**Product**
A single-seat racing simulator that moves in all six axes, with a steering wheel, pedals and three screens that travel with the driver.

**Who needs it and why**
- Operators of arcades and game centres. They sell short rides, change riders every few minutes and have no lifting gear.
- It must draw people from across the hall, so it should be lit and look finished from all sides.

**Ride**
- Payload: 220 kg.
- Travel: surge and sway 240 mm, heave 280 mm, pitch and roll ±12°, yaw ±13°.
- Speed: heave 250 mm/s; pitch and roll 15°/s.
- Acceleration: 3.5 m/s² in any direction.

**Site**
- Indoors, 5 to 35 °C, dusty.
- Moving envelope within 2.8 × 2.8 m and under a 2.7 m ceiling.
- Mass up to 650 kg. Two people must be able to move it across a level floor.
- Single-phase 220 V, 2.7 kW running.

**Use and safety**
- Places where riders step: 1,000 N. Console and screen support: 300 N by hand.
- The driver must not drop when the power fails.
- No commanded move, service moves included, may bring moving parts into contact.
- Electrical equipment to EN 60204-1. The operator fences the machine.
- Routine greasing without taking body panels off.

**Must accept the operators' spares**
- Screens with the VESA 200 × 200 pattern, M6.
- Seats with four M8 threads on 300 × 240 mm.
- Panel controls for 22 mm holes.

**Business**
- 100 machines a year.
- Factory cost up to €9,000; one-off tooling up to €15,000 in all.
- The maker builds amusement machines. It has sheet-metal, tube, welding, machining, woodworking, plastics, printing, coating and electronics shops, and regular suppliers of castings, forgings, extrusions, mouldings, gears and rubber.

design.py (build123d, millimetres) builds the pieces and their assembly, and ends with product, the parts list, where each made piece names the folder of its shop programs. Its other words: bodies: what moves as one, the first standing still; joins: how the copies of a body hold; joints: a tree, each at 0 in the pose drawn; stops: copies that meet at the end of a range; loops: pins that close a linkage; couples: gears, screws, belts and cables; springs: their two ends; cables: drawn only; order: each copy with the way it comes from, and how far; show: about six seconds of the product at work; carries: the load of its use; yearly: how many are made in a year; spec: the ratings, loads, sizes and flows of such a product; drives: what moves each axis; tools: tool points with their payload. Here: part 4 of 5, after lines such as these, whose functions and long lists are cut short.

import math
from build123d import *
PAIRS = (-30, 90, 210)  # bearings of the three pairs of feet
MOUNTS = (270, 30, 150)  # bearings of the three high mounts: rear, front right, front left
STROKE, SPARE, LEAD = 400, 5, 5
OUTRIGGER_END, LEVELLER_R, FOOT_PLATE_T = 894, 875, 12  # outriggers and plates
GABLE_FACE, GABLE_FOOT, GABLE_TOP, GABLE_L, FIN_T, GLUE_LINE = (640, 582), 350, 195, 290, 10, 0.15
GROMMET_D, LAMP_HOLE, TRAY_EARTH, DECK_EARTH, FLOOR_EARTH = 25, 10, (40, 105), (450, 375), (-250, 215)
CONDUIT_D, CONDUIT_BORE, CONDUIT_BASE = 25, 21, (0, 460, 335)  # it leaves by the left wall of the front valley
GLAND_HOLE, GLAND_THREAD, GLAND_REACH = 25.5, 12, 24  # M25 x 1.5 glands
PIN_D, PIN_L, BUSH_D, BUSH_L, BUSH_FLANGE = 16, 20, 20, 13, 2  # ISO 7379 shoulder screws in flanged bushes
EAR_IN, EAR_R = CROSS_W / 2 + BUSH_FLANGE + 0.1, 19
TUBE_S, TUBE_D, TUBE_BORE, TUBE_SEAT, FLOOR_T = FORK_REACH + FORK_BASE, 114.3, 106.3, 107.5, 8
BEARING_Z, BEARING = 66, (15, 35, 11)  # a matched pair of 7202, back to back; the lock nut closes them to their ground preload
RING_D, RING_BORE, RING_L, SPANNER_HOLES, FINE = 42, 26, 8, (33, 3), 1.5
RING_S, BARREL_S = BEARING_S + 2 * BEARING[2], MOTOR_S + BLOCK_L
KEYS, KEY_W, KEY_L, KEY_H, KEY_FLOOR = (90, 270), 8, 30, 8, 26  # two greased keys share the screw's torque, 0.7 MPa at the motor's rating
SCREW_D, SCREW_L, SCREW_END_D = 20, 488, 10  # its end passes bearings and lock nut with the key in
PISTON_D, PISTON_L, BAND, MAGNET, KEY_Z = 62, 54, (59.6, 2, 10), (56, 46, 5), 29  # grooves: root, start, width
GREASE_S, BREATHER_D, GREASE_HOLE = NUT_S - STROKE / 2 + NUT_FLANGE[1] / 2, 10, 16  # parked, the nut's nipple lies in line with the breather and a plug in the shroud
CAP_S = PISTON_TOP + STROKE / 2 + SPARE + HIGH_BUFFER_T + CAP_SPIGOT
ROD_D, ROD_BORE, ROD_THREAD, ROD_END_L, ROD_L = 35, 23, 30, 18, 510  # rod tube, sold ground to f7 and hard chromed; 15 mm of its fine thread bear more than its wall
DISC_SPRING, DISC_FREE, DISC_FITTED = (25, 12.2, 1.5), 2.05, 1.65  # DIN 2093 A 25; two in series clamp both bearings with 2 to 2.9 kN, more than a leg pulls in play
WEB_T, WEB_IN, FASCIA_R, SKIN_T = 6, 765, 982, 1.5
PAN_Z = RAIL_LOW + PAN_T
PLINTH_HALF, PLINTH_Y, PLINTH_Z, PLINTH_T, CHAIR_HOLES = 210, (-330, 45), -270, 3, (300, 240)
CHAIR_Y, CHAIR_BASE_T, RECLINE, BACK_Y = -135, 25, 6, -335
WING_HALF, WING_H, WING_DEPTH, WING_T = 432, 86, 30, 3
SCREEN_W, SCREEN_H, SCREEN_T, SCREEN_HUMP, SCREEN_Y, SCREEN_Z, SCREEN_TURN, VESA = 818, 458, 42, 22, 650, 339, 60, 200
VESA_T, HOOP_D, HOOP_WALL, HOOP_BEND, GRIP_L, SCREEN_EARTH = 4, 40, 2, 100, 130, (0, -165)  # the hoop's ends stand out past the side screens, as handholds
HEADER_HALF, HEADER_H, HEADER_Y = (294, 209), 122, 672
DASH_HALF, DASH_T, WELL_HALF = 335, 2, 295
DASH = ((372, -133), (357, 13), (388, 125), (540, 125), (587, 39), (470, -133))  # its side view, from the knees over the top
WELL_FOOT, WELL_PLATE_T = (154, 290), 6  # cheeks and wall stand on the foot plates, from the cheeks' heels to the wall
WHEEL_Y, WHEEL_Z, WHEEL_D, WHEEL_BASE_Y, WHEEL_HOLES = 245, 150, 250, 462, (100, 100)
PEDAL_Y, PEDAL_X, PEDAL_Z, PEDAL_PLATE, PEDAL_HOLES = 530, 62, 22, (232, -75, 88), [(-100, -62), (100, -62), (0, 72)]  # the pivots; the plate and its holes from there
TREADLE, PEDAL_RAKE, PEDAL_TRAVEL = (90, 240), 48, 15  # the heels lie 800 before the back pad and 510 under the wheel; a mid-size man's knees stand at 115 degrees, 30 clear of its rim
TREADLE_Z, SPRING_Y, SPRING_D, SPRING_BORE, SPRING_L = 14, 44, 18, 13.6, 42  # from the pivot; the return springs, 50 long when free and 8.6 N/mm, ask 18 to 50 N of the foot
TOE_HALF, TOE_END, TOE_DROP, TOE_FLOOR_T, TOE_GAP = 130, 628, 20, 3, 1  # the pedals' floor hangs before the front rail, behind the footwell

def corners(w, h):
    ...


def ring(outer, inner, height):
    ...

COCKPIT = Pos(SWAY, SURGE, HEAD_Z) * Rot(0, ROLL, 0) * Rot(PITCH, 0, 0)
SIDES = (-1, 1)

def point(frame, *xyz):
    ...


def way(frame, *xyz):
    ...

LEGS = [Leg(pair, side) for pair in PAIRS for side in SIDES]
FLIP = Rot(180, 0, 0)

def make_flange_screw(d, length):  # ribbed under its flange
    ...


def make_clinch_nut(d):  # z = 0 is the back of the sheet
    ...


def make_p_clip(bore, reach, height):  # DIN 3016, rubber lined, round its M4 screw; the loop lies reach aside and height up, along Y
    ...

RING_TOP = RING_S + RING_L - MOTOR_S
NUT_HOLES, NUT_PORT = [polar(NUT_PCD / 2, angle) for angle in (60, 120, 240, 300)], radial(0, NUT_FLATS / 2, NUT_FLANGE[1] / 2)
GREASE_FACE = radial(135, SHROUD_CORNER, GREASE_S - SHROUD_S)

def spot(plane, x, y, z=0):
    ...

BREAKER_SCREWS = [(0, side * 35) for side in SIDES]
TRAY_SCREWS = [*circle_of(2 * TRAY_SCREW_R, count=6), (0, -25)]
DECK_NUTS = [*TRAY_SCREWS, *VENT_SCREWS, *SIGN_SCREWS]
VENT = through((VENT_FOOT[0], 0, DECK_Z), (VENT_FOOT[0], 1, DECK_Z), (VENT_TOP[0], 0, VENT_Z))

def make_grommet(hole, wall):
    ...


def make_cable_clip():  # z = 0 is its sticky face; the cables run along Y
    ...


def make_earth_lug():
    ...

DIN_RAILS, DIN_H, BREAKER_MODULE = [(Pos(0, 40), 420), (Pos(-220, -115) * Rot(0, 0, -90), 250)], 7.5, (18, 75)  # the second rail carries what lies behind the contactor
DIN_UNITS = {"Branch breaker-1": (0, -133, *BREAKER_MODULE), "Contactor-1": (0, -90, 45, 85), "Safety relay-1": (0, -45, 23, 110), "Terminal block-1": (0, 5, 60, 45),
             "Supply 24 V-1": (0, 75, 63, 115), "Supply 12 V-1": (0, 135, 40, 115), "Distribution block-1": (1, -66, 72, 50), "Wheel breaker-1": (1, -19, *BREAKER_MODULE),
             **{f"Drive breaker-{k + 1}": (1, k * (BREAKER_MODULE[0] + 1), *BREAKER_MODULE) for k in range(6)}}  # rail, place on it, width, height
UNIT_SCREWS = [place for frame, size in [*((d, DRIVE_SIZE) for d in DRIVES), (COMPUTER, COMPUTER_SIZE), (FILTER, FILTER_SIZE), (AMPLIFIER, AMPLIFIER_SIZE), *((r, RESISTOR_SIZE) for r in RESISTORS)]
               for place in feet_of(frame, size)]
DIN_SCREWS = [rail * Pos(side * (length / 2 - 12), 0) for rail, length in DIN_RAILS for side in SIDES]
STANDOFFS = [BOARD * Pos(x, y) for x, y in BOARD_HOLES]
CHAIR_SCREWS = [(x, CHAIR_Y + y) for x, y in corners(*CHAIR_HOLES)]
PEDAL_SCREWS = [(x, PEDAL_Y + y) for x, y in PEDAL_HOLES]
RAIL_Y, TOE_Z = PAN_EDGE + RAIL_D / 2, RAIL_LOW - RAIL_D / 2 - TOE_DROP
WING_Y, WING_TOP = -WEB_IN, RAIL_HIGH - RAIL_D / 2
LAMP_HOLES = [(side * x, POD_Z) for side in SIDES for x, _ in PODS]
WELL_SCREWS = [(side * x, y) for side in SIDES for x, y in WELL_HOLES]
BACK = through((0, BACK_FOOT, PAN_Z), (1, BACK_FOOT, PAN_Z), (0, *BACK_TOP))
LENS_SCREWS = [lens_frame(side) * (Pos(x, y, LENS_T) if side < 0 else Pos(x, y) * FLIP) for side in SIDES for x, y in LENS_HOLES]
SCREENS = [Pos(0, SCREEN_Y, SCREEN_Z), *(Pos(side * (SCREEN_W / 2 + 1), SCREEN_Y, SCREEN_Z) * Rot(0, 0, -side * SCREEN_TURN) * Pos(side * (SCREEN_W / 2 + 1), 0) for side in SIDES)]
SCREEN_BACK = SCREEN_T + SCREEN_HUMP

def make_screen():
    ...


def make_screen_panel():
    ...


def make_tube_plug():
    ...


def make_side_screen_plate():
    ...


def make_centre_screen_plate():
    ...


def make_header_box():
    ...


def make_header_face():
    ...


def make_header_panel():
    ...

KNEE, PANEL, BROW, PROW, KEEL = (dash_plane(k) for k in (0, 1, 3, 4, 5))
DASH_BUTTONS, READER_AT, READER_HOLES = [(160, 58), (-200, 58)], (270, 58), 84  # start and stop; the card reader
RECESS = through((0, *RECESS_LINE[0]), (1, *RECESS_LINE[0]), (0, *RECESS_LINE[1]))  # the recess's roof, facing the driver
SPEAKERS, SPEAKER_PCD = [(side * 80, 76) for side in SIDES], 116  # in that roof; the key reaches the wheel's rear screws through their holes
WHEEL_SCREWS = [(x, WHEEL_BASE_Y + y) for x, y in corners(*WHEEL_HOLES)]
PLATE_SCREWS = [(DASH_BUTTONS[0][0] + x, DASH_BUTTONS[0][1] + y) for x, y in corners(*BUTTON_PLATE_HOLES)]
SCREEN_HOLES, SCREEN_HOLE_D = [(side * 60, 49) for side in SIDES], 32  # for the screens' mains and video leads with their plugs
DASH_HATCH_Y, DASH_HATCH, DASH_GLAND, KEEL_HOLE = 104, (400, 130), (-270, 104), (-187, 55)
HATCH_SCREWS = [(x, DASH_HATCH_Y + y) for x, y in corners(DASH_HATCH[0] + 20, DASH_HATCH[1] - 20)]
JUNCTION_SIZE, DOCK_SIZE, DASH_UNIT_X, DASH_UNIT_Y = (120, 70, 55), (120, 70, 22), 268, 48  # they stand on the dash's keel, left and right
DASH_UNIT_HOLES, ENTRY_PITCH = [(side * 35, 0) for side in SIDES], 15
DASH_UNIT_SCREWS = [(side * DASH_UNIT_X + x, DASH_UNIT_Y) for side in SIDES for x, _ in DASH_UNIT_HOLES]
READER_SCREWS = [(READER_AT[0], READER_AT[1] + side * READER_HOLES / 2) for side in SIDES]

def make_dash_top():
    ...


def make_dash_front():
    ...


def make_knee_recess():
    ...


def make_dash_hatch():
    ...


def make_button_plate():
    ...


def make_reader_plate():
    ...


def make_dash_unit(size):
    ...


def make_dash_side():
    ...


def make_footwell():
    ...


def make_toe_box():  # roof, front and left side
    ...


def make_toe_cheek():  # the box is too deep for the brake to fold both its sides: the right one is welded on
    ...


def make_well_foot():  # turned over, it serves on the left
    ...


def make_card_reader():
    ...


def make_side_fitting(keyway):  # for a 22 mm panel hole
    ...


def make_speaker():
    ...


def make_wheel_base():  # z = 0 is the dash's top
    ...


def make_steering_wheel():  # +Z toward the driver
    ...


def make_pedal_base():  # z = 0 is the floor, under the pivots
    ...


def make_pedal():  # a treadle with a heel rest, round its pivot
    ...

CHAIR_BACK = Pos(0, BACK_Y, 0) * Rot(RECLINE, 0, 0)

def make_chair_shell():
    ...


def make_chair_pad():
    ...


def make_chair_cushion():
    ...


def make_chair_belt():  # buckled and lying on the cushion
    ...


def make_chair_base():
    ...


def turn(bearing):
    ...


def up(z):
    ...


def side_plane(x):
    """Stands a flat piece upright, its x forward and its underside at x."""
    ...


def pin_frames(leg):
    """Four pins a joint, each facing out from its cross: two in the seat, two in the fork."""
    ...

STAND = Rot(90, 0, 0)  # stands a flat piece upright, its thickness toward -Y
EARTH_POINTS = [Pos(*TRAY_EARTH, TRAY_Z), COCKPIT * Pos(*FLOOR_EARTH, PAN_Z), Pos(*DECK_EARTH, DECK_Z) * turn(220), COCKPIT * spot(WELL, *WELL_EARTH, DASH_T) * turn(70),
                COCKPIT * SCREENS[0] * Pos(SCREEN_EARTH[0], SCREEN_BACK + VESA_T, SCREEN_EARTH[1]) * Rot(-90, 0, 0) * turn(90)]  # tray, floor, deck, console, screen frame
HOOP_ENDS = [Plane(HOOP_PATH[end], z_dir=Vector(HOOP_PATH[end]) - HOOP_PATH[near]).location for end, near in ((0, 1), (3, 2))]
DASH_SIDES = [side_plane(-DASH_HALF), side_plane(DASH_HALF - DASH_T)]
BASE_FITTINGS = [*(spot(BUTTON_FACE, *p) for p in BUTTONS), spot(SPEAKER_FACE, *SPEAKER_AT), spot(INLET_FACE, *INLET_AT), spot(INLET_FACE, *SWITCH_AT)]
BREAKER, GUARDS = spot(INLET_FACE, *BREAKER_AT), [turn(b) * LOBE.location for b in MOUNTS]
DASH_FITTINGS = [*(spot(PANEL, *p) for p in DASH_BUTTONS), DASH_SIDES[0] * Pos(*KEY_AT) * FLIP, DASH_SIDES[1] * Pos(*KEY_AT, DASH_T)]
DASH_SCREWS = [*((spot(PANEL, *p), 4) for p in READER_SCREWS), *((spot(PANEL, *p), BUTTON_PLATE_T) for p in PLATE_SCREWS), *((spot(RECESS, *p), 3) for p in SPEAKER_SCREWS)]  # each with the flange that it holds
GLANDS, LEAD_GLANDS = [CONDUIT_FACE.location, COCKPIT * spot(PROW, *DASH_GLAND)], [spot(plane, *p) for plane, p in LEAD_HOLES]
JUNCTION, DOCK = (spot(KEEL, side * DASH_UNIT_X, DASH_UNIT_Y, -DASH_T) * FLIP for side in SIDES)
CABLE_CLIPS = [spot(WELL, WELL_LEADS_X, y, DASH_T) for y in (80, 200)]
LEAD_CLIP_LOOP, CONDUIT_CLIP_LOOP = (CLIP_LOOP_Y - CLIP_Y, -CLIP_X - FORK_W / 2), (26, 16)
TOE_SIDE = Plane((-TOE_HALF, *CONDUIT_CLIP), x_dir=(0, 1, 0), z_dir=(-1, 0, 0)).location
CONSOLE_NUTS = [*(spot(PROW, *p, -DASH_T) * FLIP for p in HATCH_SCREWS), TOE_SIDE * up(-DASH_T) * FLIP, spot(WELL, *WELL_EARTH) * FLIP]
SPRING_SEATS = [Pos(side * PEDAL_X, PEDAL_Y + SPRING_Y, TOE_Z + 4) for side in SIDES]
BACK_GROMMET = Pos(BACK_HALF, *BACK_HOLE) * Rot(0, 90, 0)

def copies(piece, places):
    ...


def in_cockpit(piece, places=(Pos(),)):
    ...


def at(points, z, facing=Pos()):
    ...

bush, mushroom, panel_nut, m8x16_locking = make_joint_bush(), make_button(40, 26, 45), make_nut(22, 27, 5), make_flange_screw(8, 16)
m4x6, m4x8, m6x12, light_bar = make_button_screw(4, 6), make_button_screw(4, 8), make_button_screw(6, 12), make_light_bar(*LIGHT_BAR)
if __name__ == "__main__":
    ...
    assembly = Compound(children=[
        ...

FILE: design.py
        *in_cockpit(make_centre_screen_plate(), [SCREENS[0] * Pos(0, SCREEN_BACK + VESA_T) * STAND]),  # Centre screen plate
        *in_cockpit(make_side_screen_plate(), [s * Pos(0, SCREEN_BACK + VESA_T) * STAND for s in SCREENS[1:]]),  # Side screen plate
        *in_cockpit(make_screen(), SCREENS),  # Screen
        *in_cockpit(make_screen_panel(), [s * Pos(0, 3) * STAND for s in SCREENS]),  # Screen panel
        *in_cockpit(m6x12, [s * Pos(x, SCREEN_BACK + VESA_T, z) * Rot(-90, 0, 0) for s in SCREENS for x, z in corners(VESA, VESA)]),  # Screen screw
        *in_cockpit(make_header_box()),  # Header box
        *in_cockpit(make_header_face(), [Pos(0, HEADER_Y) * STAND]),  # Header face
        *in_cockpit(make_header_panel(), [Pos(0, HEADER_Y - 3) * STAND]),  # Header panel

        *in_cockpit(make_footwell()),  # Footwell
        *in_cockpit(make_toe_box()),  # Toe box
        *in_cockpit(make_toe_cheek(), [side_plane(TOE_HALF - DASH_T)]),  # Toe cheek
        *in_cockpit(make_well_foot(), [up(PAN_Z + WELL_PLATE_T) * Rot(0, 180, 0), up(PAN_Z)]),  # Well foot
        *in_cockpit(make_cable_clip(), CABLE_CLIPS),  # Cable clip
        *in_cockpit(make_dash_front()),  # Dash front
        *in_cockpit(make_dash_top()),  # Dash top
        *in_cockpit(make_knee_recess()),  # Knee recess
        *in_cockpit(make_dash_side(), DASH_SIDES),  # Dash side
        *in_cockpit(make_clinch_nut(4), CONSOLE_NUTS),  # Console nut
        *in_cockpit(make_dash_unit(JUNCTION_SIZE), [JUNCTION]),  # Junction box
        *in_cockpit(make_dash_unit(DOCK_SIZE), [DOCK]),  # Video hub
        *in_cockpit(make_dash_hatch(), [PROW.location]),  # Dash hatch
        *in_cockpit(make_p_clip(CONDUIT_D, *CONDUIT_CLIP_LOOP), [TOE_SIDE]),  # Conduit clip
        *in_cockpit(m4x8, [*(spot(KEEL, *p) for p in DASH_UNIT_SCREWS), *(spot(PROW, *p, DASH_T) for p in HATCH_SCREWS), TOE_SIDE * up(2)]),  # Console screw
        *in_cockpit(make_button_plate(), [spot(PANEL, *DASH_BUTTONS[0])]),  # Button plate
        *in_cockpit(make_reader_plate(), [spot(PANEL, *READER_AT, GLUE_LINE)]),  # Reader plate
        *in_cockpit(make_flange_screw(6, 12), at(WELL_SCREWS, PAN_Z + WELL_PLATE_T)),  # Floor screw
        *in_cockpit(m6x12, at(PEDAL_SCREWS, TOE_Z + 4)),  # Pedal screw
        *in_cockpit(make_side_fitting(keyway=False), DASH_FITTINGS[2:3]),  # Blanking plug
        *in_cockpit(make_side_fitting(keyway=True), DASH_FITTINGS[3:]),  # Key switch
        *in_cockpit(make_card_reader(), [spot(PANEL, *READER_AT)]),  # Card reader
        *in_cockpit(make_speaker(), [spot(RECESS, *p) for p in SPEAKERS]),  # Speaker
        *in_cockpit(m4x8, [place * up(flange) for place, flange in DASH_SCREWS]),  # Dash screw
        *in_cockpit(make_clinch_nut(4), [place * up(-DASH_T) * FLIP for place, _ in DASH_SCREWS]),  # Dash nut
        *in_cockpit(make_wheel_base(), [Pos(0, WHEEL_BASE_Y, DASH[2][1])]),  # Wheel base
        *in_cockpit(make_steering_wheel(), [Pos(0, WHEEL_Y, WHEEL_Z) * STAND]),  # Steering wheel
        *in_cockpit(m6x12, at(WHEEL_SCREWS, DASH[2][1] - DASH_T, FLIP)),  # Wheel screw
        *in_cockpit(make_pedal_base(), [Pos(0, PEDAL_Y, TOE_Z)]),  # Pedal base
        *in_cockpit(make_pedal(), [Pos(side * PEDAL_X, PEDAL_Y, TOE_Z + PEDAL_Z) for side in SIDES]),  # Pedal
        *in_cockpit(ring(SPRING_D, SPRING_BORE, SPRING_L), SPRING_SEATS),  # Pedal spring
        *in_cockpit(make_grommet(LAMP_HOLE, SKIN_T), [BACK_GROMMET]),  # Back grommet
        *in_cockpit(make_grommet(GROMMET_D, DASH_T), [spot(KEEL, *KEEL_HOLE)]),  # Dash grommet
        *in_cockpit(make_grommet(SCREEN_HOLE_D, DASH_T), [spot(BROW, *p) for p in SCREEN_HOLES]),  # Screen grommet
        *in_cockpit(make_grommet(LAMP_HOLE, WING_T), [Pos(x, WING_Y + WING_T, z) * Rot(-90, 0, 0) for x, z in LAMP_HOLES]),  # Lamp grommet
        *in_cockpit(make_tube_plug(), HOOP_ENDS),  # Tube plug
        *copies(ring(8, 4.3, 1), EARTH_POINTS),  # Earth lock washer
        *copies(make_earth_lug(), [p * up(1) for p in EARTH_POINTS]),  # Earth lug
        *copies(m4x8, [p * up(2) for p in EARTH_POINTS]),  # Earth screw
        *in_cockpit(make_chair_base(), [up(PLINTH_Z)]),  # Chair base
        *in_cockpit(make_chair_shell(), [CHAIR_BACK]),  # Chair shell
        *in_cockpit(make_chair_pad(), [CHAIR_BACK]),  # Chair pad
        *in_cockpit(make_chair_cushion(), [up(PLINTH_Z + CHAIR_BASE_T)]),  # Chair cushion
        *in_cockpit(make_chair_belt(), [up(PLINTH_Z + CHAIR_BASE_T)]),  # Chair belt
        *in_cockpit(m8x16_locking, at(CHAIR_SCREWS, PLINTH_Z - PLINTH_T, FLIP)),  # Chair screw
    ])


# ======== Product
WHITE, BLACK, BLUE, CHROME, RUBBER = "white paint", "black paint", "#3c5cff plastic", "chrome", "black rubber"
STEEL, SHEET, ALUMINIUM = "mild steel S235", "steel DC01", "aluminium 6061-T6"


def thread(d, pitch, start, end, male=False):
    return {"male": male, "d": d, "pitch": pitch, "from": list(start), "to": list(end)}


def axial(d, pitch, z0, z1, male=False):
    return thread(d, pitch, (0, 0, z0), (0, 0, z1), male)


def made(material, finish, *names, **more):
    return {name: {"folder": name.lower().replace(" ", "_"), "material": material, "finish": finish, **more} for name in names}


def bought(name, what, finish, grams, **more):
    return {name: {"bought": what, "finish": finish, "grams": grams, **more}}


PANEL_THREAD, DASH_UNIT_THREADS = [axial(22, 1, 0, -14, male=True)], [thread(4, 0.7, (x, y, 0), (x, y, 8)) for x, y in DASH_UNIT_HOLES]
MOTOR, BALL_SCREW = "AC servo motor 80 mm, 220 V 750 W 2.39 Nm 3000 rpm, with 24 V brake and absolute encoder", "ball screw 20 x 5 with flanged nut 34 x 46, counterbored, ends machined"
SCREEN, CHAIR, CASTOR = "LCD screen 37 inch, 220 V 60 W, VESA 200", "racing bucket seat with lap belt", "heavy-duty swivel castor 75 x 32, nylon wheel, 300 kg"
LED_BAR, GLAND = "LED bar 12 V 4 W, self-adhesive", [axial(25, 1.5, 0, -GLAND_THREAD, male=True)]
WHEEL, PEDALS = "force-feedback wheel 250 mm with its servo base, 220 V 120 W 5 Nm", "treadle pedal set with return springs and Hall sensors, USB"
SCREW_BEARING, THRUST = "angular contact ball bearing 7202, matched for light preload", "needle thrust bearing 12 x 26 x 7.5, AXK with two LS washers"
COUPLING = "backlash-free jaw coupling 42 x 50, keyed clamp hubs, bores 19 and 10, open polyurethane spider 98 Shore A, 17 Nm, for 0.1 of offset"
FOOT, LOCKING = "levelling foot M12 x 110, class 8.8, pad 66 with anti-slip rubber sole", "ribbed flange screw {}, class 10.9, with locking patch DIN 267-27"
STANDARD = {
    "ISO4032 M12": ["Foot nut"], "STANDOFF M3x12": ["Standoff"], "CLINCH M4": ["Earth nut", "Vent nut", "Dash nut", "Console nut"], "CLINCH M5": ["Deck nut"], "CLINCH M6": ["Pedal nut"], "ISO10642 M8x20": ["Head screw"],
    "ISO4762 M3x6": ["Board screw"], "ISO4762 M4x30": ["Fan screw"], "ISO4762 M5x16": ["Nut screw"], "ISO4762 M6x20": ["Motor screw"], "ISO4762 M6x45": ["Barrel screw"],
    "ISO4762 M6x35": ["Cap screw"], "ISO7380 M3x10": ["Lens screw"], "ISO4032 M3": ["Lens nut"], "ISO4762 M10x20": ["Seat screw"], "ISO7380 M4x10": ["Breaker screw"], "INSERT M4x4": ["Guard insert"],
    "ISO7380 M4x6": ["Unit screw", "Rail screw", "Shroud screw", "Guard screw"], "ISO7380 M4x8": ["Vent screw", "Dash screw", "Earth screw", "Clip screw", "Console screw"], "ISO7380 M5x10": ["Deck screw"],
    "ISO7380 M5x16": ["Tip screw", "Crown screw"], "ISO7380 M5x20": ["Tray screw"], "ISO7380 M6x12": ["Pedal screw", "Tube screw", "Screen screw", "Wheel screw"],
    "ISO7380 M6x40": ["Lid screw"], "ISO7380 M8x10": ["Hood screw"], "ISO7380 M8x16": ["Castor screw", "Step screw"], "ISO7380 M8x20": ["Fork screw"],
}
PIECES = {
    **made(STEEL, WHITE, "Deck", "Ring beam", "Hub", "Spoke", "Outrigger", "Joint pad", "Pillar", "Seat plate", "Seat ear", "Floor pan", "Toe floor", "Cradle rail", "Rail gusset", "Rail cheek", "Joist",
           "Mount plate", "Front web", "Rear web", "Nose bracket", "Plinth", "Wing", "Side pipe", "Post foot", "Post cheek", "Post back", "Screen hoop", "Centre screen plate", "Side screen plate",
           "Step foot", "Step cheek", "Step tread"),
    **made(STEEL, WHITE, "Castor plate", "Foot plate", threads=[axial(12, 1.75, 0, FOOT_PLATE_T)]),
    **made(STEEL, WHITE, "Inner pod", "Middle pod", "Outer pod", inside=BLACK),
    **made(SHEET, WHITE, "Rim", "Vent hood", "Service guard", "Shroud half", "Shroud top", "Back panel", "Cowl hood", "Mount cover", "Header box"),
    **made(SHEET, BLACK, "Sign face", "Footwell", "Toe box", "Toe cheek", "Knee recess", "Dash front", "Dash top", "Dash side", "Dash hatch", "Vent frame"),
    **made(SHEET, "#2a55e0 paint", "Vent panel"),
    **made(STEEL, BLACK, "Motor floor", "Motor tube", "Well foot", "Sign hood", "Sign rib"),
    **made(STEEL, "zinc steel", "Tray"),
    **made("ductile iron", WHITE, "Fork"), **made("ductile iron", BLACK, "Head seat"),
    **made("steel C45", "blackened steel", "Cross"),
    **made("steel C45", "blackened steel", "Bearing ring", threads=[axial(RING_D, FINE, 0, RING_L, male=True)]),
    **made("hardened shaft steel", CHROME, "Rod", threads=[axial(ROD_THREAD, FINE, -3, -ROD_END_L, male=True), axial(ROD_THREAD, FINE, ROD_L + 3, ROD_L + ROD_END_L, male=True)]),
    **made("steel C45", CHROME, "Swivel sleeve", threads=[axial(ROD_THREAD, FINE, 0, ROD_END_L + 1)]),
    **made(ALUMINIUM, "aluminium", "Bearing block", threads=[axial(RING_D, FINE, RING_TOP, RING_TOP - RING_L - 1)]),
    **made(ALUMINIUM, "aluminium", "Piston", threads=[axial(ROD_THREAD, FINE, PISTON_L, PISTON_L - ROD_END_L)]),
    **made(ALUMINIUM, "aluminium", "Front cap", "Tray spacer"),
    **made("aluminium 6063-T6", "aluminium", "Barrel"),
    **made("acetal (POM)", "white plastic", "Tip guide", "Piston key"),
    **made("rubber NBR", RUBBER, "Low buffer"), **made("TPU", "#c8922a plastic", "High buffer"),
    **made("ABS V0", "white plastic", "Base cover", "Valley doubler"), **made("ABS", "white plastic", "Cowl nose"),
    **made("MDF", BLACK, "Lid"),
    **made("acrylic", "#dfe6ff plastic", "Light ring", "Shroud crown", "Shroud fin", "Collar ring", "Header face", "Plinth skirt"),
    **made("acrylic", BLUE, "Glow ring", "Sign diffuser", "Back diffuser", "Header panel", "Nose lens"),
    **made("acrylic", "black plastic", "Lid disc", "Lid rib", "Cover fin", "Collar half", "Side trim", "Pod lens", "Button plate"),
    **made("acrylic", "clear", "Gable"), **made("acrylic", "grey plastic", "Reader plate"),
    **made("FR4", "green plastic", "Motion board"),
    **{name: {"bought": size} for size, names in STANDARD.items() for name in names},
    "Nose screw": {"bought": "ISO7380 M4x8", "finish": WHITE},
    # Seat, screen frame and console are clamped on bare metal: the faces under these screws are masked from the powder
    **bought("Chair screw", LOCKING.format("M8 x 16"), "zinc steel", 14, threads=[axial(8, 1.25, 0, -16, male=True)]),
    **bought("Post screw", LOCKING.format("M8 x 16"), "zinc steel", 14, threads=[axial(8, 1.25, 0, -16, male=True)]),
    **bought("Floor screw", LOCKING.format("M6 x 12"), "zinc steel", 6, threads=[axial(6, 1, 0, -12, male=True)]),
    **bought("Levelling foot", FOOT, "black plastic", 180, threads=[axial(12, 1.75, 35, 135, male=True)]), **bought("Foot sole", FOOT, "#b8323c plastic", 17, material="rubber"),
    # Feet screw up and down, castors swivel and roll; they are drawn as set, with the castors off the floor
    **bought("Castor fork", CASTOR, "zinc steel", 800), **bought("Castor wheel", CASTOR, "#3f8f8a plastic", 170),
    **bought("Rim light", "LED neon strip 12 V 10 W, self-adhesive", BLUE, 70, material="silicone"),
    **bought("Leg light", "LED bar 24 V 5 W, self-adhesive", BLUE, 30), **bought("Plinth light", LED_BAR, "#58c8ff plastic", 50), **bought("Panel light", LED_BAR, "#58c8ff plastic", 50),
    **bought("Back light", "LED bar 12 V 2 W, self-adhesive", "#58c8ff plastic", 25), **bought("Pod lamp", "LED lamp module 12 V 1 W", "#1a22a0 plastic", 20),
    **bought("Servo drive", "servo drive 220 V 750 W, 5 A and 15 A peak, CANopen, 24 V logic supply, safe torque off, limit inputs, alarm contact and brake chopper", "light grey plastic", 1300),
    **bought("Computer", "game computer 220 V 450 W with USB-C video output, starts when powered", BLACK, 5500),
    **bought("Mains filter", "mains filter 250 V 30 A, low leakage", "zinc steel", 450), **bought("Amplifier", "audio amplifier 12 V 2 x 25 W", BLACK, 250),
    **bought("Braking resistor", "braking resistor 50 ohm 120 W with thermal cut-out", "aluminium", 220), **bought("Fan", "fan 120 mm 24 V 4 W", "black plastic", 160),
    **bought("DIN rail", "top-hat rail EN 60715 35 x 7.5", "zinc steel", 120), **bought("Breaker rail", "top-hat rail EN 60715 35 x 7.5, short", "zinc steel", 70),
    **bought("Main switch", "lockable main switch (disconnector) 2-pole 250 V 32 A, 22 mm", "red plastic", 110, threads=PANEL_THREAD),
    **bought("Breaker", "RCBO type F (overcurrent and residual-current circuit breaker) 2-pole 230 V C 25 A 30 mA, in a box with a flap", "white plastic", 350,
             threads=[thread(4, 0.7, (x, y, 0), (x, y, 8)) for x, y in BREAKER_SCREWS]),
    **bought("Junction box", "junction box with glands and earth bar, parted terminals for 250 V and for low voltage", "grey plastic", 320, threads=DASH_UNIT_THREADS),
    **bought("Video hub", "USB-C hub 5 V with three HDMI and four USB sockets", "dark grey plastic", 180, threads=DASH_UNIT_THREADS),
    **bought("Branch breaker", "circuit breaker 230 V 10 A, with rail clip", "white plastic", 110),
    **bought("Drive breaker", "circuit breaker 1P+N 230 V C 10 A, with rail clip", "white plastic", 110), **bought("Wheel breaker", "circuit breaker 1P+N 230 V C 3 A, with rail clip", "white plastic", 110),
    **bought("Distribution block", "distribution terminal block 2-pole 250 V 80 A, eight ways, with earth bar and rail clip", "grey plastic", 240),
    **bought("Contactor", "contactor 230 V 25 A, coil 24 V, with rail clip", "dark grey plastic", 380),
    **bought("Safety relay", "two-channel safety relay 24 V, with rail clip", "yellow plastic", 190),
    **bought("Terminal block", "distribution terminal block 32 A with earth bar and rail clip", "grey plastic", 160),
    **bought("Supply 24 V", "power supply 220 V to 24 V 15 A, fused outputs, with rail clip", "aluminium", 1100), **bought("Supply 12 V", "power supply 220 V to 12 V 12.5 A, fused outputs, with rail clip", "aluminium", 650),
    **bought("Stop button", "emergency stop switch 22 mm, latching, two NC contacts", "red plastic", 60, threads=PANEL_THREAD),
    **bought("Start button", "lit push button 22 mm 24 V", "#20c8a0 plastic", 30, threads=PANEL_THREAD),
    **bought("Reset button", "push button 22 mm 24 V", "#a02838 plastic", 30, threads=PANEL_THREAD),
    **bought("Speaker dome", "dome speaker 4 ohm 10 W, 22 mm stem", "black plastic", 220, threads=PANEL_THREAD),
    **bought("Mains inlet", "mains inlet socket 250 V 25 A, three poles, 22 mm", "black plastic", 50, threads=PANEL_THREAD),
    **bought("Key switch", "key switch 22 mm 24 V", CHROME, 50, threads=PANEL_THREAD), **bought("Blanking plug", "blanking plug 22 mm", "black plastic", 6, threads=PANEL_THREAD),
    **bought("Lead gland", "cable gland M25 x 1.5 with slit four-hole insert", "black plastic", 20, threads=GLAND), **bought("Straight gland", "cable gland M25 x 1.5 for conduit 25", "black plastic", 22, threads=GLAND),
    **bought("Gland nut", "lock nut M25 x 1.5", "black plastic", 4, threads=[axial(25, 1.5, 0, 6)]), **bought("Cable clip", "cable clamp 17 mm, self-adhesive", "black plastic", 5),
    **bought("Lead clip", "rubber-lined P-clip DIN 3016 14 x 9", RUBBER, 5), **bought("Conduit clip", "rubber-lined P-clip DIN 3016 25 x 9", RUBBER, 8),
    **bought("Lead sleeve", "slit cable protection sleeve 18 x 12", RUBBER, 1, material="rubber"), **bought("Shroud plug", "blind grommet 16 x 1.2", "white plastic", 1, material="TPE"),
    **bought("Panel nut", "panel nut M22 x 1", "black plastic", 4, threads=[axial(22, 1, 0, 5)]),
    **bought("Screen grommet", "grommet 32 x 2", RUBBER, 5, material="rubber"), **bought("Deck grommet", "grommet 25 x 3", RUBBER, 4, material="rubber"),
    **bought("Dash grommet", "grommet 25 x 2", RUBBER, 4, material="rubber"), **bought("Lamp grommet", "grommet 10 x 3", RUBBER, 1, material="rubber"),
    **bought("Back grommet", "grommet 10 x 1.5", RUBBER, 1, material="rubber"), **bought("Shim", "shim ring DIN 988 16 x 22 x 0.5", "steel", 0.7),
    **bought("Tube plug", "ribbed plug for tube 40 x 2", "black plastic", 9, material="TPE"),
    **bought("Earth lug", "crimp ring terminal M4, 2.5 mm2", "brass", 2, material="copper"), **bought("Earth lock washer", "serrated lock washer DIN 6798 M4", "zinc steel", 0.3),
    **bought("Joint bush", "flanged plain bush 16 x 20 x 15", "bronze", 16, material="sintered bronze"),
    **bought("Swivel bush", "plain bush 12 x 16 x 25", "bronze", 15, material="sintered bronze"),
    **bought("Thrust race", THRUST, "steel", 12), **bought("Thrust washer", THRUST, "steel", 9),
    **bought("Disc spring", f"disc spring DIN 2093 A 25, 25 x 12.2 x 1.5, {DISC_FREE} high when free", "blackened steel", 4.4, material="spring steel"),
    **bought("Rod bush", "plain bush 35 x 39 x 20", "bronze", 35, material="sintered bronze"),
    **bought("Joint pin", "shoulder screw ISO 7379 16 x 20, M12", "blackened steel", 81, threads=[axial(12, 1.75, 0, -18, male=True)]),
    **bought("Swivel pin", "shoulder screw ISO 7379 12 x 50, M10", "blackened steel", 70, threads=[axial(10, 1.5, 0, -16, male=True)]),
    **bought("Motor case", MOTOR, BLACK, 2900), **bought("Motor shaft", MOTOR, "steel", 170),
    **bought("Coupling", COUPLING, "aluminium", 56), **bought("Coupling spider", COUPLING, "red plastic", 9, material="TPU"), **bought("Coupling hub", COUPLING, "aluminium", 66),
    **bought("Bearing inner ring", SCREW_BEARING, "steel", 18), **bought("Bearing outer ring", SCREW_BEARING, "steel", 27),
    **bought("Lock nut", "bearing lock nut M15 x 1, self-locking", "blackened steel", 16, threads=[axial(15, 1, 0, 8)]),
    **bought("Ball screw", BALL_SCREW, "steel", 1150, threads=[axial(15, 1, -2 * BEARING[2] + 1, -2 * BEARING[2] - 8.5, male=True), axial(5, 0.8, SCREW_L, SCREW_L - 14)]),
    **bought("Ball nut", BALL_SCREW, "steel", 300, threads=[thread(6, 1, NUT_PORT.origin, NUT_PORT.offset(-7).origin)]),
    **bought("Wear band", "PTFE guide band 10 x 1.55, cut to length", "brown plastic", 10, material="PTFE", flexible=True),
    **bought("Magnet band", "rubber magnet band 5 x 3", RUBBER, 10, material="rubber"),
    **bought("Wiper", "rod wiper seal 35 x 45 x 7", "#2a55e0 plastic", 6, material="TPU"),
    **bought("Grease nipple", "flush grease nipple DIN 3405 M6", "zinc steel", 2, threads=[axial(6, 1, 0, -5, male=True)]),
    **bought("Breather", "breather plug M10 x 1 with sintered filter", "brass", 8, threads=[axial(BREATHER_D, 1, 0, -5, male=True)]),
    **bought("Limit switch", "magnetic limit switch NPN 24 V with slot clip", "black plastic", 10),
    **bought("Screen", SCREEN, "black plastic", 4200, threads=[thread(6, 1, (x, SCREEN_BACK, z), (x, SCREEN_BACK - 12, z)) for x, z in corners(VESA, VESA)]),
    **bought("Screen panel", SCREEN, "#3f7468 plastic", 1800),
    **bought("Card reader", "contactless card reader, USB 5 V", "white plastic", 70), **bought("Speaker", "speaker 4 inch 4 ohm 25 W with grille", "black plastic", 450),
    **bought("Wheel base", WHEEL, "black plastic", 3200, threads=[thread(6, 1, (x, y, 0), (x, y, 14)) for x, y in corners(*WHEEL_HOLES)]),
    **bought("Steering wheel", WHEEL, "black plastic", 1300),
    **bought("Pedal base", PEDALS, BLACK, 1500), **bought("Pedal", PEDALS, "aluminium", 350), **bought("Pedal spring", PEDALS, "steel", 13, material="spring steel"),
    **bought("Chair base", CHAIR, BLACK, 3500, threads=[thread(8, 1.25, (x, y, 0), (x, y, 20)) for x, y in CHAIR_SCREWS]),
    **bought("Chair shell", CHAIR, "#26262a plastic", 4000), **bought("Chair pad", CHAIR, "#e4e2f0 plastic", 2000), **bought("Chair cushion", CHAIR, "#e4e2f0 plastic", 2000),
    **bought("Chair belt", CHAIR, "#26262a plastic", 450, material="webbing"),
}


def of(name, k=0, n=1):
    """The n copies of a piece that belong to set k."""
    return [f"{name}-{k * n + i + 1}" for i in range(n)]


def ones(*names, k=0):
    return [f"{name}-{k + 1}" for name in names]


def xyz(vector):
    return [round(v, 5) for v in vector]


# ---- Bodies and joints
# About mid-stroke the cockpit travels 270 mm in surge and sway and 310 in heave, and turns 14 degrees either way in pitch and roll and 15 in yaw. At the legs' rated speed it
# heaves at 285 mm/s and pitches and rolls at about 20 degrees a second, and half as fast again for a moment. It parks level, with all legs on their low switches.
# That travel leaves 80 mm between the shrouds and the cradle, and parking 50. Legs at opposite ends of their strokes could bring a shroud against a rail, the floor, the toe box or a step, so
# the controller scales mixed moves down to keep 45 mm, and a drive that lags by 5 mm stops all six. The motion board's monitor, a second processor that takes no commands, works the
# gaps out anew from the six encoders, in a service jog too. It opens the stop circuit when a gap would close to 25 mm within 0.1 s, longer than the brakes take, or a drive falls
# silent. The joints give only each leg's own range
JOINT_SWING, LEG_SPEED = 43, 250  # the cockpit's travel swings a cross joint by 20 degrees, the most unequal lengths of the legs by 42
BODIES, JOINTS, LOOPS, COUPLES, DRIVE_LIST, JOINS, STOPS, SPRINGS = {"base": []}, [], [], [], [], [], [], []


def join(kind, firsts, seconds):
    """Joins copies pair by pair; a single copy is joined to each of the others."""
    count = max(len(firsts), len(seconds))
    JOINS.extend([firsts[i * len(firsts) // count], seconds[i * len(seconds) // count], kind] for i in range(count))


def hinge(name, on, moves, centre, axis, **more):
    JOINTS.append({"name": name, "type": "hinge", "on": on, "moves": moves, "at": xyz(centre), "axis": xyz(axis), **more})


# Every thread of a leg, its seats and its pins takes medium thread locker, which the joins leave out
for k, leg in enumerate(LEGS):
    n, bushes, pins, forks, crosses = k + 1, of("Joint bush", k, 8), of("Joint pin", k, 8), of("Fork", k, 2), of("Cross", k, 2)
    BODIES[f"foot cross {n}"] = [crosses[0], *pins[:4], *of("Shim", k, 2)]
    BODIES[f"cylinder {n}"] = [
        forks[0], *bushes[2:4], *of("Fork screw", k, 4), *of("Tube screw", k, 4), *of("Motor screw", k, 4), *of("Barrel screw", k, 4), *of("Cap screw", k, 4), *of("Crown screw", k, 4),
        *of("Bearing outer ring", k, 2), *of("Limit switch", k, 2), *of("Shroud half", k, 2), *of("Shroud top", k, 2), *of("Shroud screw", k, 2), *of("Shroud fin", k, 4),
        *of("Collar ring", k, 4), *of("Collar half", k, 2), *of("Shroud plug", k, 2),
        *ones("Motor floor", "Motor tube", "Motor case", "Bearing block", "Bearing ring", "Barrel", "Breather", "Leg light", "Front cap", "Rod bush",
              "Wiper", "High buffer", "Shroud crown", "Lead sleeve", "Lead clip", "Clip screw", k=k)]
    BODIES[f"spindle {n}"] = [*of("Bearing inner ring", k, 2), *ones("Motor shaft", "Coupling", "Coupling spider", "Coupling hub", "Lock nut", "Ball screw", "Tip guide", "Tip screw", k=k)]
    BODIES[f"rod {n}"] = [*of("Nut screw", k, 4), *of("Thrust race", k, 2), *of("Piston key", k, 2),
                          *ones("Ball nut", "Low buffer", "Grease nipple", "Piston", "Wear band", "Magnet band", "Rod", "Swivel sleeve", "Swivel bush", k=k)]
    BODIES[f"head fork {n}"] = [forks[1], *bushes[6:], *of("Thrust washer", k, 2), *of("Disc spring", k, 2), f"Swivel pin-{n}"]
    BODIES[f"head cross {n}"] = [crosses[1], *pins[4:]]
    swing = {"range": [-JOINT_SWING, JOINT_SWING]}
    hinge(f"foot lean {n}", "base", f"foot cross {n}", leg.foot, way(leg.foot_cross, 1, 0, 0), **swing)
    hinge(f"foot sway {n}", f"foot cross {n}", f"cylinder {n}", leg.foot, way(leg.foot_cross, 0, 1, 0), **swing)
    JOINTS.append({"name": f"leg {n}", "type": "slide", "on": f"cylinder {n}", "moves": f"rod {n}", "at": xyz(point(leg.barrel, 0, 0, CAP_S)), "axis": xyz(leg.axis),
                   "range": [round(end * STROKE / 2 - leg.out, 1) for end in SIDES]})
    hinge(f"motor {n}", f"cylinder {n}", f"spindle {n}", point(leg.barrel, 0, 0, RING_S), leg.axis)
    hinge(f"swivel {n}", f"rod {n}", f"head fork {n}", point(leg.fork, 0, 0, -TUBE_S), leg.axis)
    hinge(f"head sway {n}", f"head fork {n}", f"head cross {n}", leg.head, way(leg.head_cross, 0, 1, 0), **swing)
    if k == 0:
        hinge("head lean 1", "head cross 1", "cockpit", leg.head, way(leg.head_cross, 1, 0, 0), **swing)
    else:
        LOOPS += [{"between": [f"head cross {n}", "cockpit"], "at": xyz(point(leg.head_cross, side * (EAR_IN + BUSH_L / 2), 0, 0)), "axis": xyz(way(leg.head_cross, 1, 0, 0))} for side in SIDES]
    COUPLES.append({"follows": f"motor {n}", "drive": f"leg {n}", "ratio": -360 / LEAD, "between": ones("Ball screw", "Ball nut", k=k), "unit": True})
    # 2.39 Nm on a 5 mm lead at 90% gives 2700 N; the drive is set to give twice that at most; 3000 rpm gives 250 mm/s
    DRIVE_LIST.append({"joint": f"leg {n}", "by": ones("Motor case", "Motor shaft", k=k), "rated": 2700, "peak": 5400, "speed": LEG_SPEED, "brake": True})
    join("weld", of("Seat ear", k, 2), of("Seat plate", k))
    join("press", bushes, [*of("Seat ear", k, 2), forks[0], forks[0], f"Head seat-{n}", f"Head seat-{n}", forks[1], forks[1]])
    join("weld", ones("Motor floor", k=k), ones("Motor tube", k=k))
    join("press", of("Bearing inner ring", k, 2), of("Ball screw", k))
    join("glue", of("Magnet band", k), of("Piston", k))
    join("clamp", ones("Coupling", "Coupling hub", k=k), ones("Motor shaft", "Ball screw", k=k))
    join("glue", ones("Low buffer", "High buffer", "Leg light", "Lead sleeve", k=k), ones("Ball nut", "Front cap", "Barrel", "Motor floor", k=k))
    join("press", ones("Rod bush", "Wiper", k=k), of("Front cap", k))
    join("press", of("Swivel bush", k), of("Swivel sleeve", k))
    join("clamp", of("Limit switch", k, 2), of("Barrel", k))
    join("weld", of("Shroud half", k, 2), of("Shroud top", k, 2))
    join("snap", of("Shroud plug", k, 2), of("Shroud half", k, 2))
    join("glue", of("Shroud fin", k, 4), of("Shroud half", k, 2))
    join("glue", of("Collar ring", k, 4), of("Collar half", k, 2))
    join("glue", of("Collar ring", k, 4), of("Shroud half", k, 2))

COCKPIT_PIECES = {
    "Floor pan": 1, "Cradle rail": 3, "Joist": 3, "Mount plate": 3, "Front web": 2, "Rear web": 1, "Nose bracket": 1, "Head seat": 6, "Head screw": 24, "Plinth": 1, "Plinth light": 2,
    "Back panel": 1, "Back diffuser": 1, "Side pipe": 6, "Side trim": 2, "Wing": 1, "Inner pod": 2, "Middle pod": 2, "Outer pod": 2, "Pod lens": 6, "Pod lamp": 6, "Cowl nose": 1,
    "Cowl hood": 1, "Hood screw": 2, "Mount cover": 2, "Post foot": 2, "Post cheek": 4, "Post back": 2, "Post screw": 8, "Screen hoop": 1, "Centre screen plate": 1, "Side screen plate": 2, "Screen": 3,
    "Screen panel": 3, "Screen screw": 12, "Header box": 1, "Header face": 1, "Header panel": 1, "Footwell": 1, "Dash front": 1, "Dash top": 1, "Dash side": 2, "Floor screw": len(WELL_SCREWS),
    "Rail gusset": 6, "Rail cheek": 6, "Knee recess": 1, "Reader plate": 1, "Lens screw": len(LENS_SCREWS), "Lens nut": len(LENS_SCREWS), "Pedal nut": len(PEDAL_SCREWS),
    "Well foot": 2, "Pedal screw": len(PEDAL_SCREWS), "Cable clip": 2, "Nose screw": 2, "Dash nut": len(DASH_SCREWS), "Chair belt": 1, "Toe floor": 1, "Toe box": 1, "Toe cheek": 1, "Plinth skirt": 2, "Nose lens": 2,
    "Console nut": 6, "Console screw": 9, "Junction box": 1, "Video hub": 1, "Dash hatch": 1, "Conduit clip": 1, "Button plate": 1, "Screen grommet": 2, "Pedal spring": 2,
    "Blanking plug": 1, "Key switch": 1, "Card reader": 1, "Speaker": 2, "Dash screw": len(DASH_SCREWS), "Wheel base": 1, "Wheel screw": 4, "Pedal base": 1, "Back grommet": 1, "Back light": 1, "Dash grommet": 1, "Lamp grommet": 6, "Tube plug": 2, "Chair base": 1, "Chair shell": 1,
    "Chair pad": 1, "Chair cushion": 1, "Chair screw": 4}
EARTH_PARTS = ("Earth lock washer", "Earth lug", "Earth screw")
DASH_PARTS, PANEL_NUTS = ["Start button-2", "Stop button-2", "Blanking plug-1", "Key switch-1"], of("Panel nut", 0, 10)
BODIES["cockpit"] = [*(copy for name, count in COCKPIT_PIECES.items() for copy in of(name, 0, count)), *DASH_PARTS[:2], *PANEL_NUTS[6:], *ones("Straight gland", "Gland nut", k=1), "Panel light-5",
                     *(copy for k in (1, 3, 4) for copy in ones(*EARTH_PARTS, k=k)), *(copy for k in range(6) for copy in of("Joint bush", k, 8)[4:6])]
BODIES.update({"wheel": ["Steering wheel-1"], "brake pedal": ["Pedal-1"], "throttle pedal": ["Pedal-2"]})
hinge("steering", "cockpit", "wheel", point(COCKPIT, 0, WHEEL_Y, WHEEL_Z), way(COCKPIT, 0, 1, 0), range=[-450, 450])
DRIVE_LIST.append({"joint": "steering", "by": ["Wheel base-1", "Steering wheel-1"], "rated": 5, "peak": 5, "speed": 1000})
for n, (name, side, seat) in enumerate(zip(("brake", "throttle"), SIDES, SPRING_SEATS), 1):
    hinge(name, "cockpit", f"{name} pedal", point(COCKPIT, side * PEDAL_X, PEDAL_Y, TOE_Z + PEDAL_Z), way(COCKPIT, -1, 0, 0), range=[0, PEDAL_TRAVEL])
    STOPS += [{"joint": name, "at": angle, "between": [f"Pedal-{n}", "Pedal base-1"]} for angle in (0, PEDAL_TRAVEL)]
    SPRINGS.append({"copy": f"Pedal spring-{n}", "from": ["cockpit", xyz(point(COCKPIT * seat, 0, 0, 0))], "to": [f"{name} pedal", xyz(point(COCKPIT * seat, 0, 0, SPRING_L))]})

# ---- Joins of the base and the cockpit; all welds are MAG, the thin sheet stitched
BEAMS, RAILS, MOUNT_PLATES = of("Ring beam", 0, 6), of("Cradle rail", 0, 3), of("Mount plate", 0, 3)
RIMS, PODS_IN_TURN = of("Rim", 0, 3), [f"{name} pod-{n}" for n in (1, 2) for name in ("Inner", "Middle", "Outer")]
join("weld", ["Deck-1"], [*BEAMS, "Hub-1", *of("Spoke", 0, 3), *RIMS, *of("Joint pad", 0, 3), *of("Pillar", 0, 6)])
join("weld", BEAMS[:3], BEAMS[3:])
join("weld", BEAMS[:3], [*BEAMS[4:], BEAMS[3]])
join("weld", of("Spoke", 0, 3), BEAMS[:3])
join("weld", of("Spoke", 0, 3), ["Hub-1"])
join("weld", of("Outrigger", 0, 6), BEAMS)
join("weld", [*of("Castor plate", 0, 3), *of("Foot plate", 0, 3)], of("Outrigger", 0, 6))
join("weld", of("Castor plate", 0, 3), BEAMS[:3])
join("glue", of("Rim light", 0, 3), RIMS)
join("press", of("Standoff", 0, len(STANDOFFS)), ["Tray-1"])
join("clamp", list(DIN_UNITS), [ones("DIN rail", "Breaker rail")[rail] for rail, *_ in DIN_UNITS.values()])
join("press", [*of("Deck nut", 0, len(DECK_NUTS)), "Earth nut-1"], ["Deck-1"])

join("press", of("Vent nut", 0, 12), of("Vent hood", 0, 3))
DASH_NUTS, PANEL_COUNT = of("Dash nut", 0, len(DASH_SCREWS)), len(READER_SCREWS) + len(PLATE_SCREWS)
join("press", DASH_NUTS[:PANEL_COUNT], ["Dash top-1"])
join("press", DASH_NUTS[PANEL_COUNT:], ["Knee recess-1"])
join("press", of("Console nut", 0, 6), ["Dash front-1"] * 4 + ones("Toe box", "Footwell"))
join("press", of("Guard insert", 0, 6), ["Base cover-1"])
join("snap", of("Deck grommet", 0, 3), ["Deck-1"])
join("glue", [*of("Panel light", 0, 5), "Back light-1"], ["Deck-1"] * 3 + ones("Lid", "Header box", "Back panel"))
join("glue", [*of("Cover fin", 0, 6), *of("Valley doubler", 0, 3)], ["Base cover-1"])
join("glue", of("Cover fin", 0, 6), of("Gable", 0, 3))
join("glue", ["Glow ring-1"], ["Lid-1", "Lid disc-1"])
join("glue", ["Light ring-1"], ["Lid-1"])
join("glue", of("Lid rib", 0, 5), ["Lid disc-1"])
join("weld", of("Sign face", 0, 3), of("Sign hood", 0, 3))
join("weld", of("Sign rib", 0, 6), of("Sign hood", 0, 3))
join("glue", of("Sign diffuser", 0, 3), of("Sign face", 0, 3))
join("weld", of("Step cheek", 0, 4), of("Step foot", 0, 2))
join("weld", of("Step cheek", 0, 4), of("Step tread", 0, 2))
join("weld", ["Floor pan-1"], [*RAILS, *of("Joist", 0, 3), "Plinth-1", "Back panel-1"])
join("weld", ["Toe floor-1"], [RAILS[1]])
join("press", of("Pedal nut", 0, len(PEDAL_SCREWS)), ["Toe floor-1"])
join("weld", RAILS, MOUNT_PLATES)
join("weld", RAILS, [*MOUNT_PLATES[1:], MOUNT_PLATES[0]])
WEBS, GUSSETS, CHEEKS = ["Rear web-1", *of("Front web", 0, 2)], of("Rail gusset", 0, 6), of("Rail cheek", 0, 6)
join("weld", WEBS, MOUNT_PLATES)
for ends, others in ((GUSSETS, RAILS), (CHEEKS, RAILS), (CHEEKS, GUSSETS)):
    join("weld", ends, others)
for ends, others in ((GUSSETS, MOUNT_PLATES), (CHEEKS, MOUNT_PLATES), (GUSSETS, WEBS)):
    join("weld", [ends[-1], *ends[:-1]], others)
join("weld", ["Rear web-1"], ["Nose bracket-1", "Wing-1"])
join("weld", ["Wing-1"], [RAILS[0], RAILS[2], *PODS_IN_TURN])
join("weld", ["Back panel-1"], ["Plinth-1", *of("Side pipe", 0, 6)])
join("glue", of("Side pipe", 0, 6), of("Side trim", 0, 2))
join("glue", ["Back diffuser-1", "Plinth light-1", "Plinth light-2"], ["Back panel-1", "Plinth-1", "Plinth-1"])
join("glue", of("Plinth skirt", 0, 2), ["Plinth-1"])
join("glue", of("Nose lens", 0, 2), ["Cowl nose-1"])
join("glue", of("Pod lens", 0, 6), PODS_IN_TURN)
join("glue", of("Pod lens", 0, 6), of("Pod lamp", 0, 6))
join("weld", of("Post cheek", 0, 4), of("Post foot", 0, 2))
join("weld", of("Post cheek", 0, 4), of("Post back", 0, 2))
join("weld", ["Screen hoop-1"], [*of("Post cheek", 0, 4), *of("Side screen plate", 0, 2), "Centre screen plate-1"])
join("weld", ["Header box-1"], ["Centre screen plate-1"])
join("glue", ["Header face-1"], ["Header box-1", "Header panel-1"])
join("weld", ["Dash front-1"], ["Footwell-1", "Dash top-1", *of("Dash side", 0, 2)])
join("weld", ["Dash top-1"], of("Dash side", 0, 2))
join("weld", ["Knee recess-1"], ones("Dash top", "Dash front"))
join("glue", ["Reader plate-1"], ["Dash top-1"])
join("weld", [*of("Well foot", 0, 2), *ones("Toe box", "Toe cheek")], ["Footwell-1"])
join("weld", ["Toe cheek-1"], ["Toe box-1"])
join("glue", of("Cable clip", 0, 2), ["Footwell-1"])
join("snap", ones("Back grommet", "Dash grommet"), ones("Back panel", "Dash front"))
join("snap", of("Screen grommet", 0, 2), ["Dash front-1"])
join("snap", of("Lamp grommet", 0, 6), ["Wing-1"])
join("press", of("Tube plug", 0, 2), ["Screen hoop-1"])


# ---- Order of assembly
def put(names, frame=Pos(), towards=(0, 0, 1), travel=100):
    """One step; the copies come in from that direction of the frame."""
    return {"put": [names] if isinstance(names, str) else names, "from": xyz(way(frame, *towards)), "travel": travel}


def each(names, frames, towards=(0, 0, 1), travel=100):
    """One step a copy."""
    frames = frames if isinstance(frames, list) else [frames]
    return [put(name, frames[i * len(frames) // len(names)], towards, travel) for i, name in enumerate(names)]


def lead_in(name, frame, *moves):
    """A step with a way of several straight moves, listed from the copy's place outward."""
    return {"put": [name], "path": [xyz(point(frame, *move) - frame.position) for move in moves]}


def through_hatch(name, place, first):
    """Something that goes into the dash by its hatch: it leaves its place by the first move."""
    start = place + first
    inside = PROW.from_local_coords((max(-110, min(110, start.X)), DASH_HATCH_Y, -60))
    return lead_in(name, COCKPIT, first, inside - start, PROW.z_dir * 140, (0, 400, 0))


def group(name, first, steps, *way_in):
    """Builds a group aside, and puts it in."""
    return [{"group": name, "steps": [{"put": first if isinstance(first, list) else [first]}, *steps]}, put("@" + name, *way_in)]


ABOVE, BELOW, OUT, IN, BEHIND, AHEAD = (0, 0, 1), (0, 0, -1), (1, 0, 0), (-1, 0, 0), (0, -1, 0), (0, 1, 0)


def leg_steps(k, leg):
    n, axis, pins = k + 1, leg.barrel, pin_frames(leg)
    one = lambda name: f"{name}-{n}"
    bushes, screws, forks, crosses = of("Joint bush", k, 8), of("Joint pin", k, 8), of("Fork", k, 2), of("Cross", k, 2)
    bushed = lambda i: each(bushes[i:i + 2], pins[i:i + 2], BELOW, 16)
    pinned = lambda i: each(screws[i:i + 2], pins[i:i + 2], ABOVE, 40)
    quarters = [axis * turn(angle) for angle in (0, 90, 180, 270)]
    shroud_half = lambda i: group(f"shroud {2 * k + i + 1}", f"Shroud half-{2 * k + i + 1}", [
        put(of("Shroud top", 2 * k + i), axis), *each(of("Shroud fin", 2 * k + i, 2), [q * turn(45) for q in quarters[2 * i:2 * i + 2]], OUT, 20),
        *each([*of("Collar ring", 2 * k + i, 2), *of("Collar half", 2 * k + i)], leg.shroud * turn(60 + 180 * i), OUT),
        put(of("Shroud plug", 2 * k + i), leg.shroud * turn(180 * i) * GREASE_FACE.location, ABOVE, 10)], leg.shroud * turn(60 + 180 * i), OUT, 150)
    bearings, thrusts = ([list(pair) for pair in zip(of(a, k, 2), of(b, k, 2))] for a, b in (("Bearing inner ring", "Bearing outer ring"), ("Thrust race", "Thrust washer")))
    # The lock nut is tightened in the open, against the screw's flats. The bearings then go into the block, and the ring, which hangs on the screw till then, is screwed home
    cylinder = [
        *group(f"screw {n}", [one("Ball screw"), one("Ball nut")], [
            *group(f"piston {n}", one("Piston"), [{"put": [one("Wear band")], "in_place": "wound"}, {"put": [one("Magnet band")], "in_place": "wound"}], axis, ABOVE, 400),
            put(of("Nut screw", k, 4), axis, BELOW, 30), put(one("Grease nipple"), axis, OUT, 20), put(one("Low buffer"), axis, BELOW, 290), put(one("Bearing ring"), axis, BELOW, 70),
            *[put(bearing, axis, BELOW, 60) for bearing in bearings[::-1]], put(one("Lock nut"), axis, BELOW, 40), put(one("Tip guide"), axis), put(one("Tip screw"), axis)], axis, ABOVE, 90),
        put(one("Rod"), axis, ABOVE, 360), *each(of("Piston key", k, 2), [axis * turn(angle) for angle in KEYS], OUT, 20),
        *group(f"barrel {n}", one("Barrel"), [*each(of("Limit switch", k, 2), axis, ABOVE, 480), put(one("Breather"), axis, OUT, 20), put(one("Leg light"), axis, BEHIND, 20)], axis, ABOVE, 900),
        put(of("Barrel screw", k, 4), axis, BELOW, 130),
        *group(f"front cap {n}", one("Front cap"), [put(one("Rod bush"), axis), put(one("Wiper"), axis), put(one("High buffer"), axis, BELOW)], axis, ABOVE, 380),
        put(of("Cap screw", k, 4), axis, ABOVE, 60),
        *group(f"motor {n}", [one("Motor case"), one("Motor shaft")], [put(ones("Coupling", "Coupling spider", "Coupling hub", k=k), axis)], axis, BELOW), put(of("Motor screw", k, 4), axis, BELOW, 160),
        *group(f"foot {n}", one("Motor tube"), [
            put(one("Motor floor"), axis, BELOW), put(one("Lead sleeve"), axis, BELOW, 20), *group(f"foot fork {n}", forks[0], bushed(2), axis, BELOW), put(of("Fork screw", k, 4), axis, ABOVE, 210),
            *each(ones("Lead clip", "Clip screw", k=k), axis, IN, 40)], axis, BELOW, 200),
        *each(of("Tube screw", k, 4), quarters, OUT, 20),
        *shroud_half(0), *shroud_half(1), *each(of("Shroud screw", k, 2), [leg.shroud * turn(90), leg.shroud * turn(270)], OUT, 20),
        put(one("Shroud crown"), axis, ABOVE, 330), put(of("Crown screw", k, 4), axis, ABOVE, 30),
        *group(f"swivel {n}", one("Swivel sleeve"), [
            put(one("Swivel bush"), axis), put(thrusts[0], axis), *group(f"head fork {n}", forks[1], bushed(6), axis),
            *group(f"swivel pin {n}", one("Swivel pin"), [*each(of("Disc spring", k, 2)[::-1], axis), put(thrusts[1], axis)], axis, BELOW, 130)], axis),
        put(crosses[0], axis, BELOW, 60), *pinned(2), *each(of("Shim", k, 2), pins[:2], ABOVE, 10), put(crosses[1], axis, ABOVE, 60), *pinned(6),
        *group(f"head seat {n}", one("Head seat"), bushed(4), leg.head_seat), *pinned(4)]
    return [*group(f"seat {n}", one("Seat plate"), [*each(of("Seat ear", k, 2), Pos()), *bushed(0)]), put(of("Seat screw", k, 4)),
            *group(f"leg {n}", one("Bearing block"), cylinder),
            put(screws[0], pins[0], ABOVE, 40), lead_in(screws[1], leg.seat, (-45, 0, 0), (0, -leg.side * 110, 0), (0, 0, 350))]


PAIR_TURNS, MOUNT_TURNS = [turn(b) for b in PAIRS], [turn(b) for b in MOUNTS]
BASE_STEPS = [
    {"put": ["Deck-1"]}, put([*of("Deck nut", 0, len(DECK_NUTS)), "Earth nut-1"], Pos(), BELOW, 10), *each([*BEAMS, "Hub-1", *of("Spoke", 0, 3), *of("Outrigger", 0, 6), *of("Castor plate", 0, 3), *of("Foot plate", 0, 3)], Pos(), BELOW, 70),
    *each(RIMS, MOUNT_TURNS, OUT), put(of("Joint pad", 0, 3)), put(of("Pillar", 0, 6)), *each(of("Rim light", 0, 3), MOUNT_TURNS, OUT),
    *[step for k in range(6) for step in group(f"leveller {k + 1}", ones("Levelling foot", "Foot sole", k=k), [put(f"Foot nut-{k + 1}")], Pos(), BELOW, 60)],
    *[put(ones("Castor fork", "Castor wheel", k=k), Pos(), BELOW) for k in range(3)], put(of("Castor screw", 0, 12), Pos(), BELOW, 14),
    put(of("Deck grommet", 0, 3)), put(of("Panel light", 0, 3)), *each(ones(*EARTH_PARTS, k=2), Pos()), put(of("Tray spacer", 0, len(TRAY_SCREWS))),
    *group("tray", "Tray-1", [
        put(of("Standoff", 0, len(STANDOFFS)), Pos(), BELOW), *each(ones(*EARTH_PARTS), Pos()),
        put([*of("Servo drive", 0, 6), *of("Braking resistor", 0, 6), *of("Fan", 0, 3), *ones("Computer", "Mains filter", "Amplifier", "DIN rail", "Breaker rail", "Motion board")]),
        put([*of("Unit screw", 0, len(UNIT_SCREWS)), *of("Fan screw", 0, 6), *of("Rail screw", 0, len(DIN_SCREWS)), *of("Board screw", 0, len(STANDOFFS))]),
        *[lead_in(name, DIN_RAILS[rail][0], (DIN_RAILS[rail][1] / 2 + width / 2 + 5 - x, 0, 0), (0, 0, 200)) for name, (rail, x, width, _) in DIN_UNITS.items()]], Pos(), ABOVE, 260),
    put(of("Tray screw", 0, len(TRAY_SCREWS))),
    *group("cover", "Base cover-1", [
        put(of("Valley doubler", 0, 3), Pos(), BELOW, 140),
        *each(["Stop button-1", "Start button-1", "Reset button-1", "Speaker dome-1", "Mains inlet-1", "Main switch-1"], BASE_FITTINGS, ABOVE, 60), *each(PANEL_NUTS[:6], BASE_FITTINGS, BELOW, 50),
        put("Breaker-1", BREAKER), put(of("Breaker screw", 0, 2), BREAKER, BELOW, 20),
        *each(of("Lead gland", 0, 6), LEAD_GLANDS, ABOVE, 20), *each(of("Gland nut", 0, 8)[2:], LEAD_GLANDS, BELOW, 20), put("Straight gland-1", GLANDS[0], ABOVE, 20), put("Gland nut-1", GLANDS[0], BELOW, 20),
        *[put(names, guard, ABOVE, 20) for k, guard in enumerate(GUARDS) for names in (of("Guard insert", k, 2), of("Service guard", k), of("Guard screw", k, 2))],
        put(of("Cover fin", 0, 6)), *each(of("Gable", 0, 3), MOUNT_TURNS, OUT)], Pos(), ABOVE, 280),
    *group("lid", "Lid-1", [put(["Light ring-1", "Panel light-4"], Pos(), BELOW), put("Glow ring-1"), put("Lid disc-1"), put(of("Lid rib", 0, 5))]), put(of("Lid screw", 0, 6)),
    *[step for k in range(3) for step in group(f"vent {k + 1}", f"Vent hood-{k + 1}", [put(of("Vent nut", k, 4), MOUNT_TURNS[k] * VENT.location, BELOW, 10)], Pos(), ABOVE, 300)],
    put(of("Deck screw", 0, 6), travel=20),
    *[put(names, MOUNT_TURNS[k] * VENT.location) for k in range(3) for names in (of("Vent panel", k), of("Vent frame", k), of("Vent screw", k, 4))]]
SIGN_STEPS = [*[step for k, frame in enumerate(PAIR_TURNS) for step in (
    group(f"sign {k + 1}", f"Sign hood-{k + 1}", [put(of("Sign rib", k, 2), Pos(), BELOW), put(f"Sign face-{k + 1}", frame, OUT), put(f"Sign diffuser-{k + 1}", Pos(), BELOW, 160)])[0],
    lead_in(f"@sign {k + 1}", frame, (0, 0, 12), (150, 0, 0)))], put(of("Deck screw", 1, 6), travel=20),
    *[step for k in range(2) for step in group(f"step {k + 1}", f"Step foot-{k + 1}", [put(of("Step cheek", k, 2)), put(f"Step tread-{k + 1}")], Pos(), ABOVE, 300)],
    put(of("Step screw", 0, 8), Pos(), ABOVE, 330)]
PIPE_FRAMES = [COCKPIT * turn(90 - 90 * side) for side in SIDES]
CRADLE_STEPS = group("cradle", "Floor pan-1", [
    *each(of("Joist", 0, 3), COCKPIT, BELOW), *each(RAILS, [COCKPIT * t for t in PAIR_TURNS], OUT), put(MOUNT_PLATES, COCKPIT), put(WEBS, COCKPIT, BELOW),
    put(GUSSETS, COCKPIT, BELOW), put(CHEEKS, COCKPIT, BELOW), *group("toe floor", "Toe floor-1", [put(of("Pedal nut", 0, len(PEDAL_SCREWS)), COCKPIT, BELOW, 10)], COCKPIT, AHEAD),
    put("Nose bracket-1", COCKPIT, BEHIND), put("Wing-1", COCKPIT, BELOW), put(PODS_IN_TURN, COCKPIT, BEHIND), put("Plinth-1", COCKPIT), put("Back panel-1", COCKPIT, ABOVE, 450),
    *each(of("Side pipe", 0, 6)[::-1], COCKPIT, ABOVE, 300), *each(of("Side trim", 0, 2), COCKPIT, ABOVE, 300), put("Back diffuser-1", COCKPIT * BACK.location, BELOW, 20),
    *each(of("Plinth light", 0, 2), PIPE_FRAMES, OUT, 20), *each(of("Plinth skirt", 0, 2), PIPE_FRAMES, OUT, 20),
    put("Back grommet-1", COCKPIT, OUT, 10), lead_in("Back light-1", COCKPIT, (-20, 0, 0), (0, 250, 0), (0, 0, 500)), *each(ones(*EARTH_PARTS, k=1), COCKPIT), put(of("Lamp grommet", 0, 6), COCKPIT, AHEAD, 8),
    *[step for k in range(6) for step in group(f"lamp {k + 1}", f"Pod lens-{k + 1}", [put(f"Pod lamp-{k + 1}", COCKPIT, AHEAD)], COCKPIT, BEHIND)]], COCKPIT, ABOVE, 600)
COCKPIT_STEPS = [
    put(of("Head screw", 0, 24), COCKPIT), put(["Pedal base-1", *of("Pedal", 0, 2), *of("Pedal spring", 0, 2)], COCKPIT), put(of("Pedal screw", 0, len(PEDAL_SCREWS)), COCKPIT, ABOVE, 20),
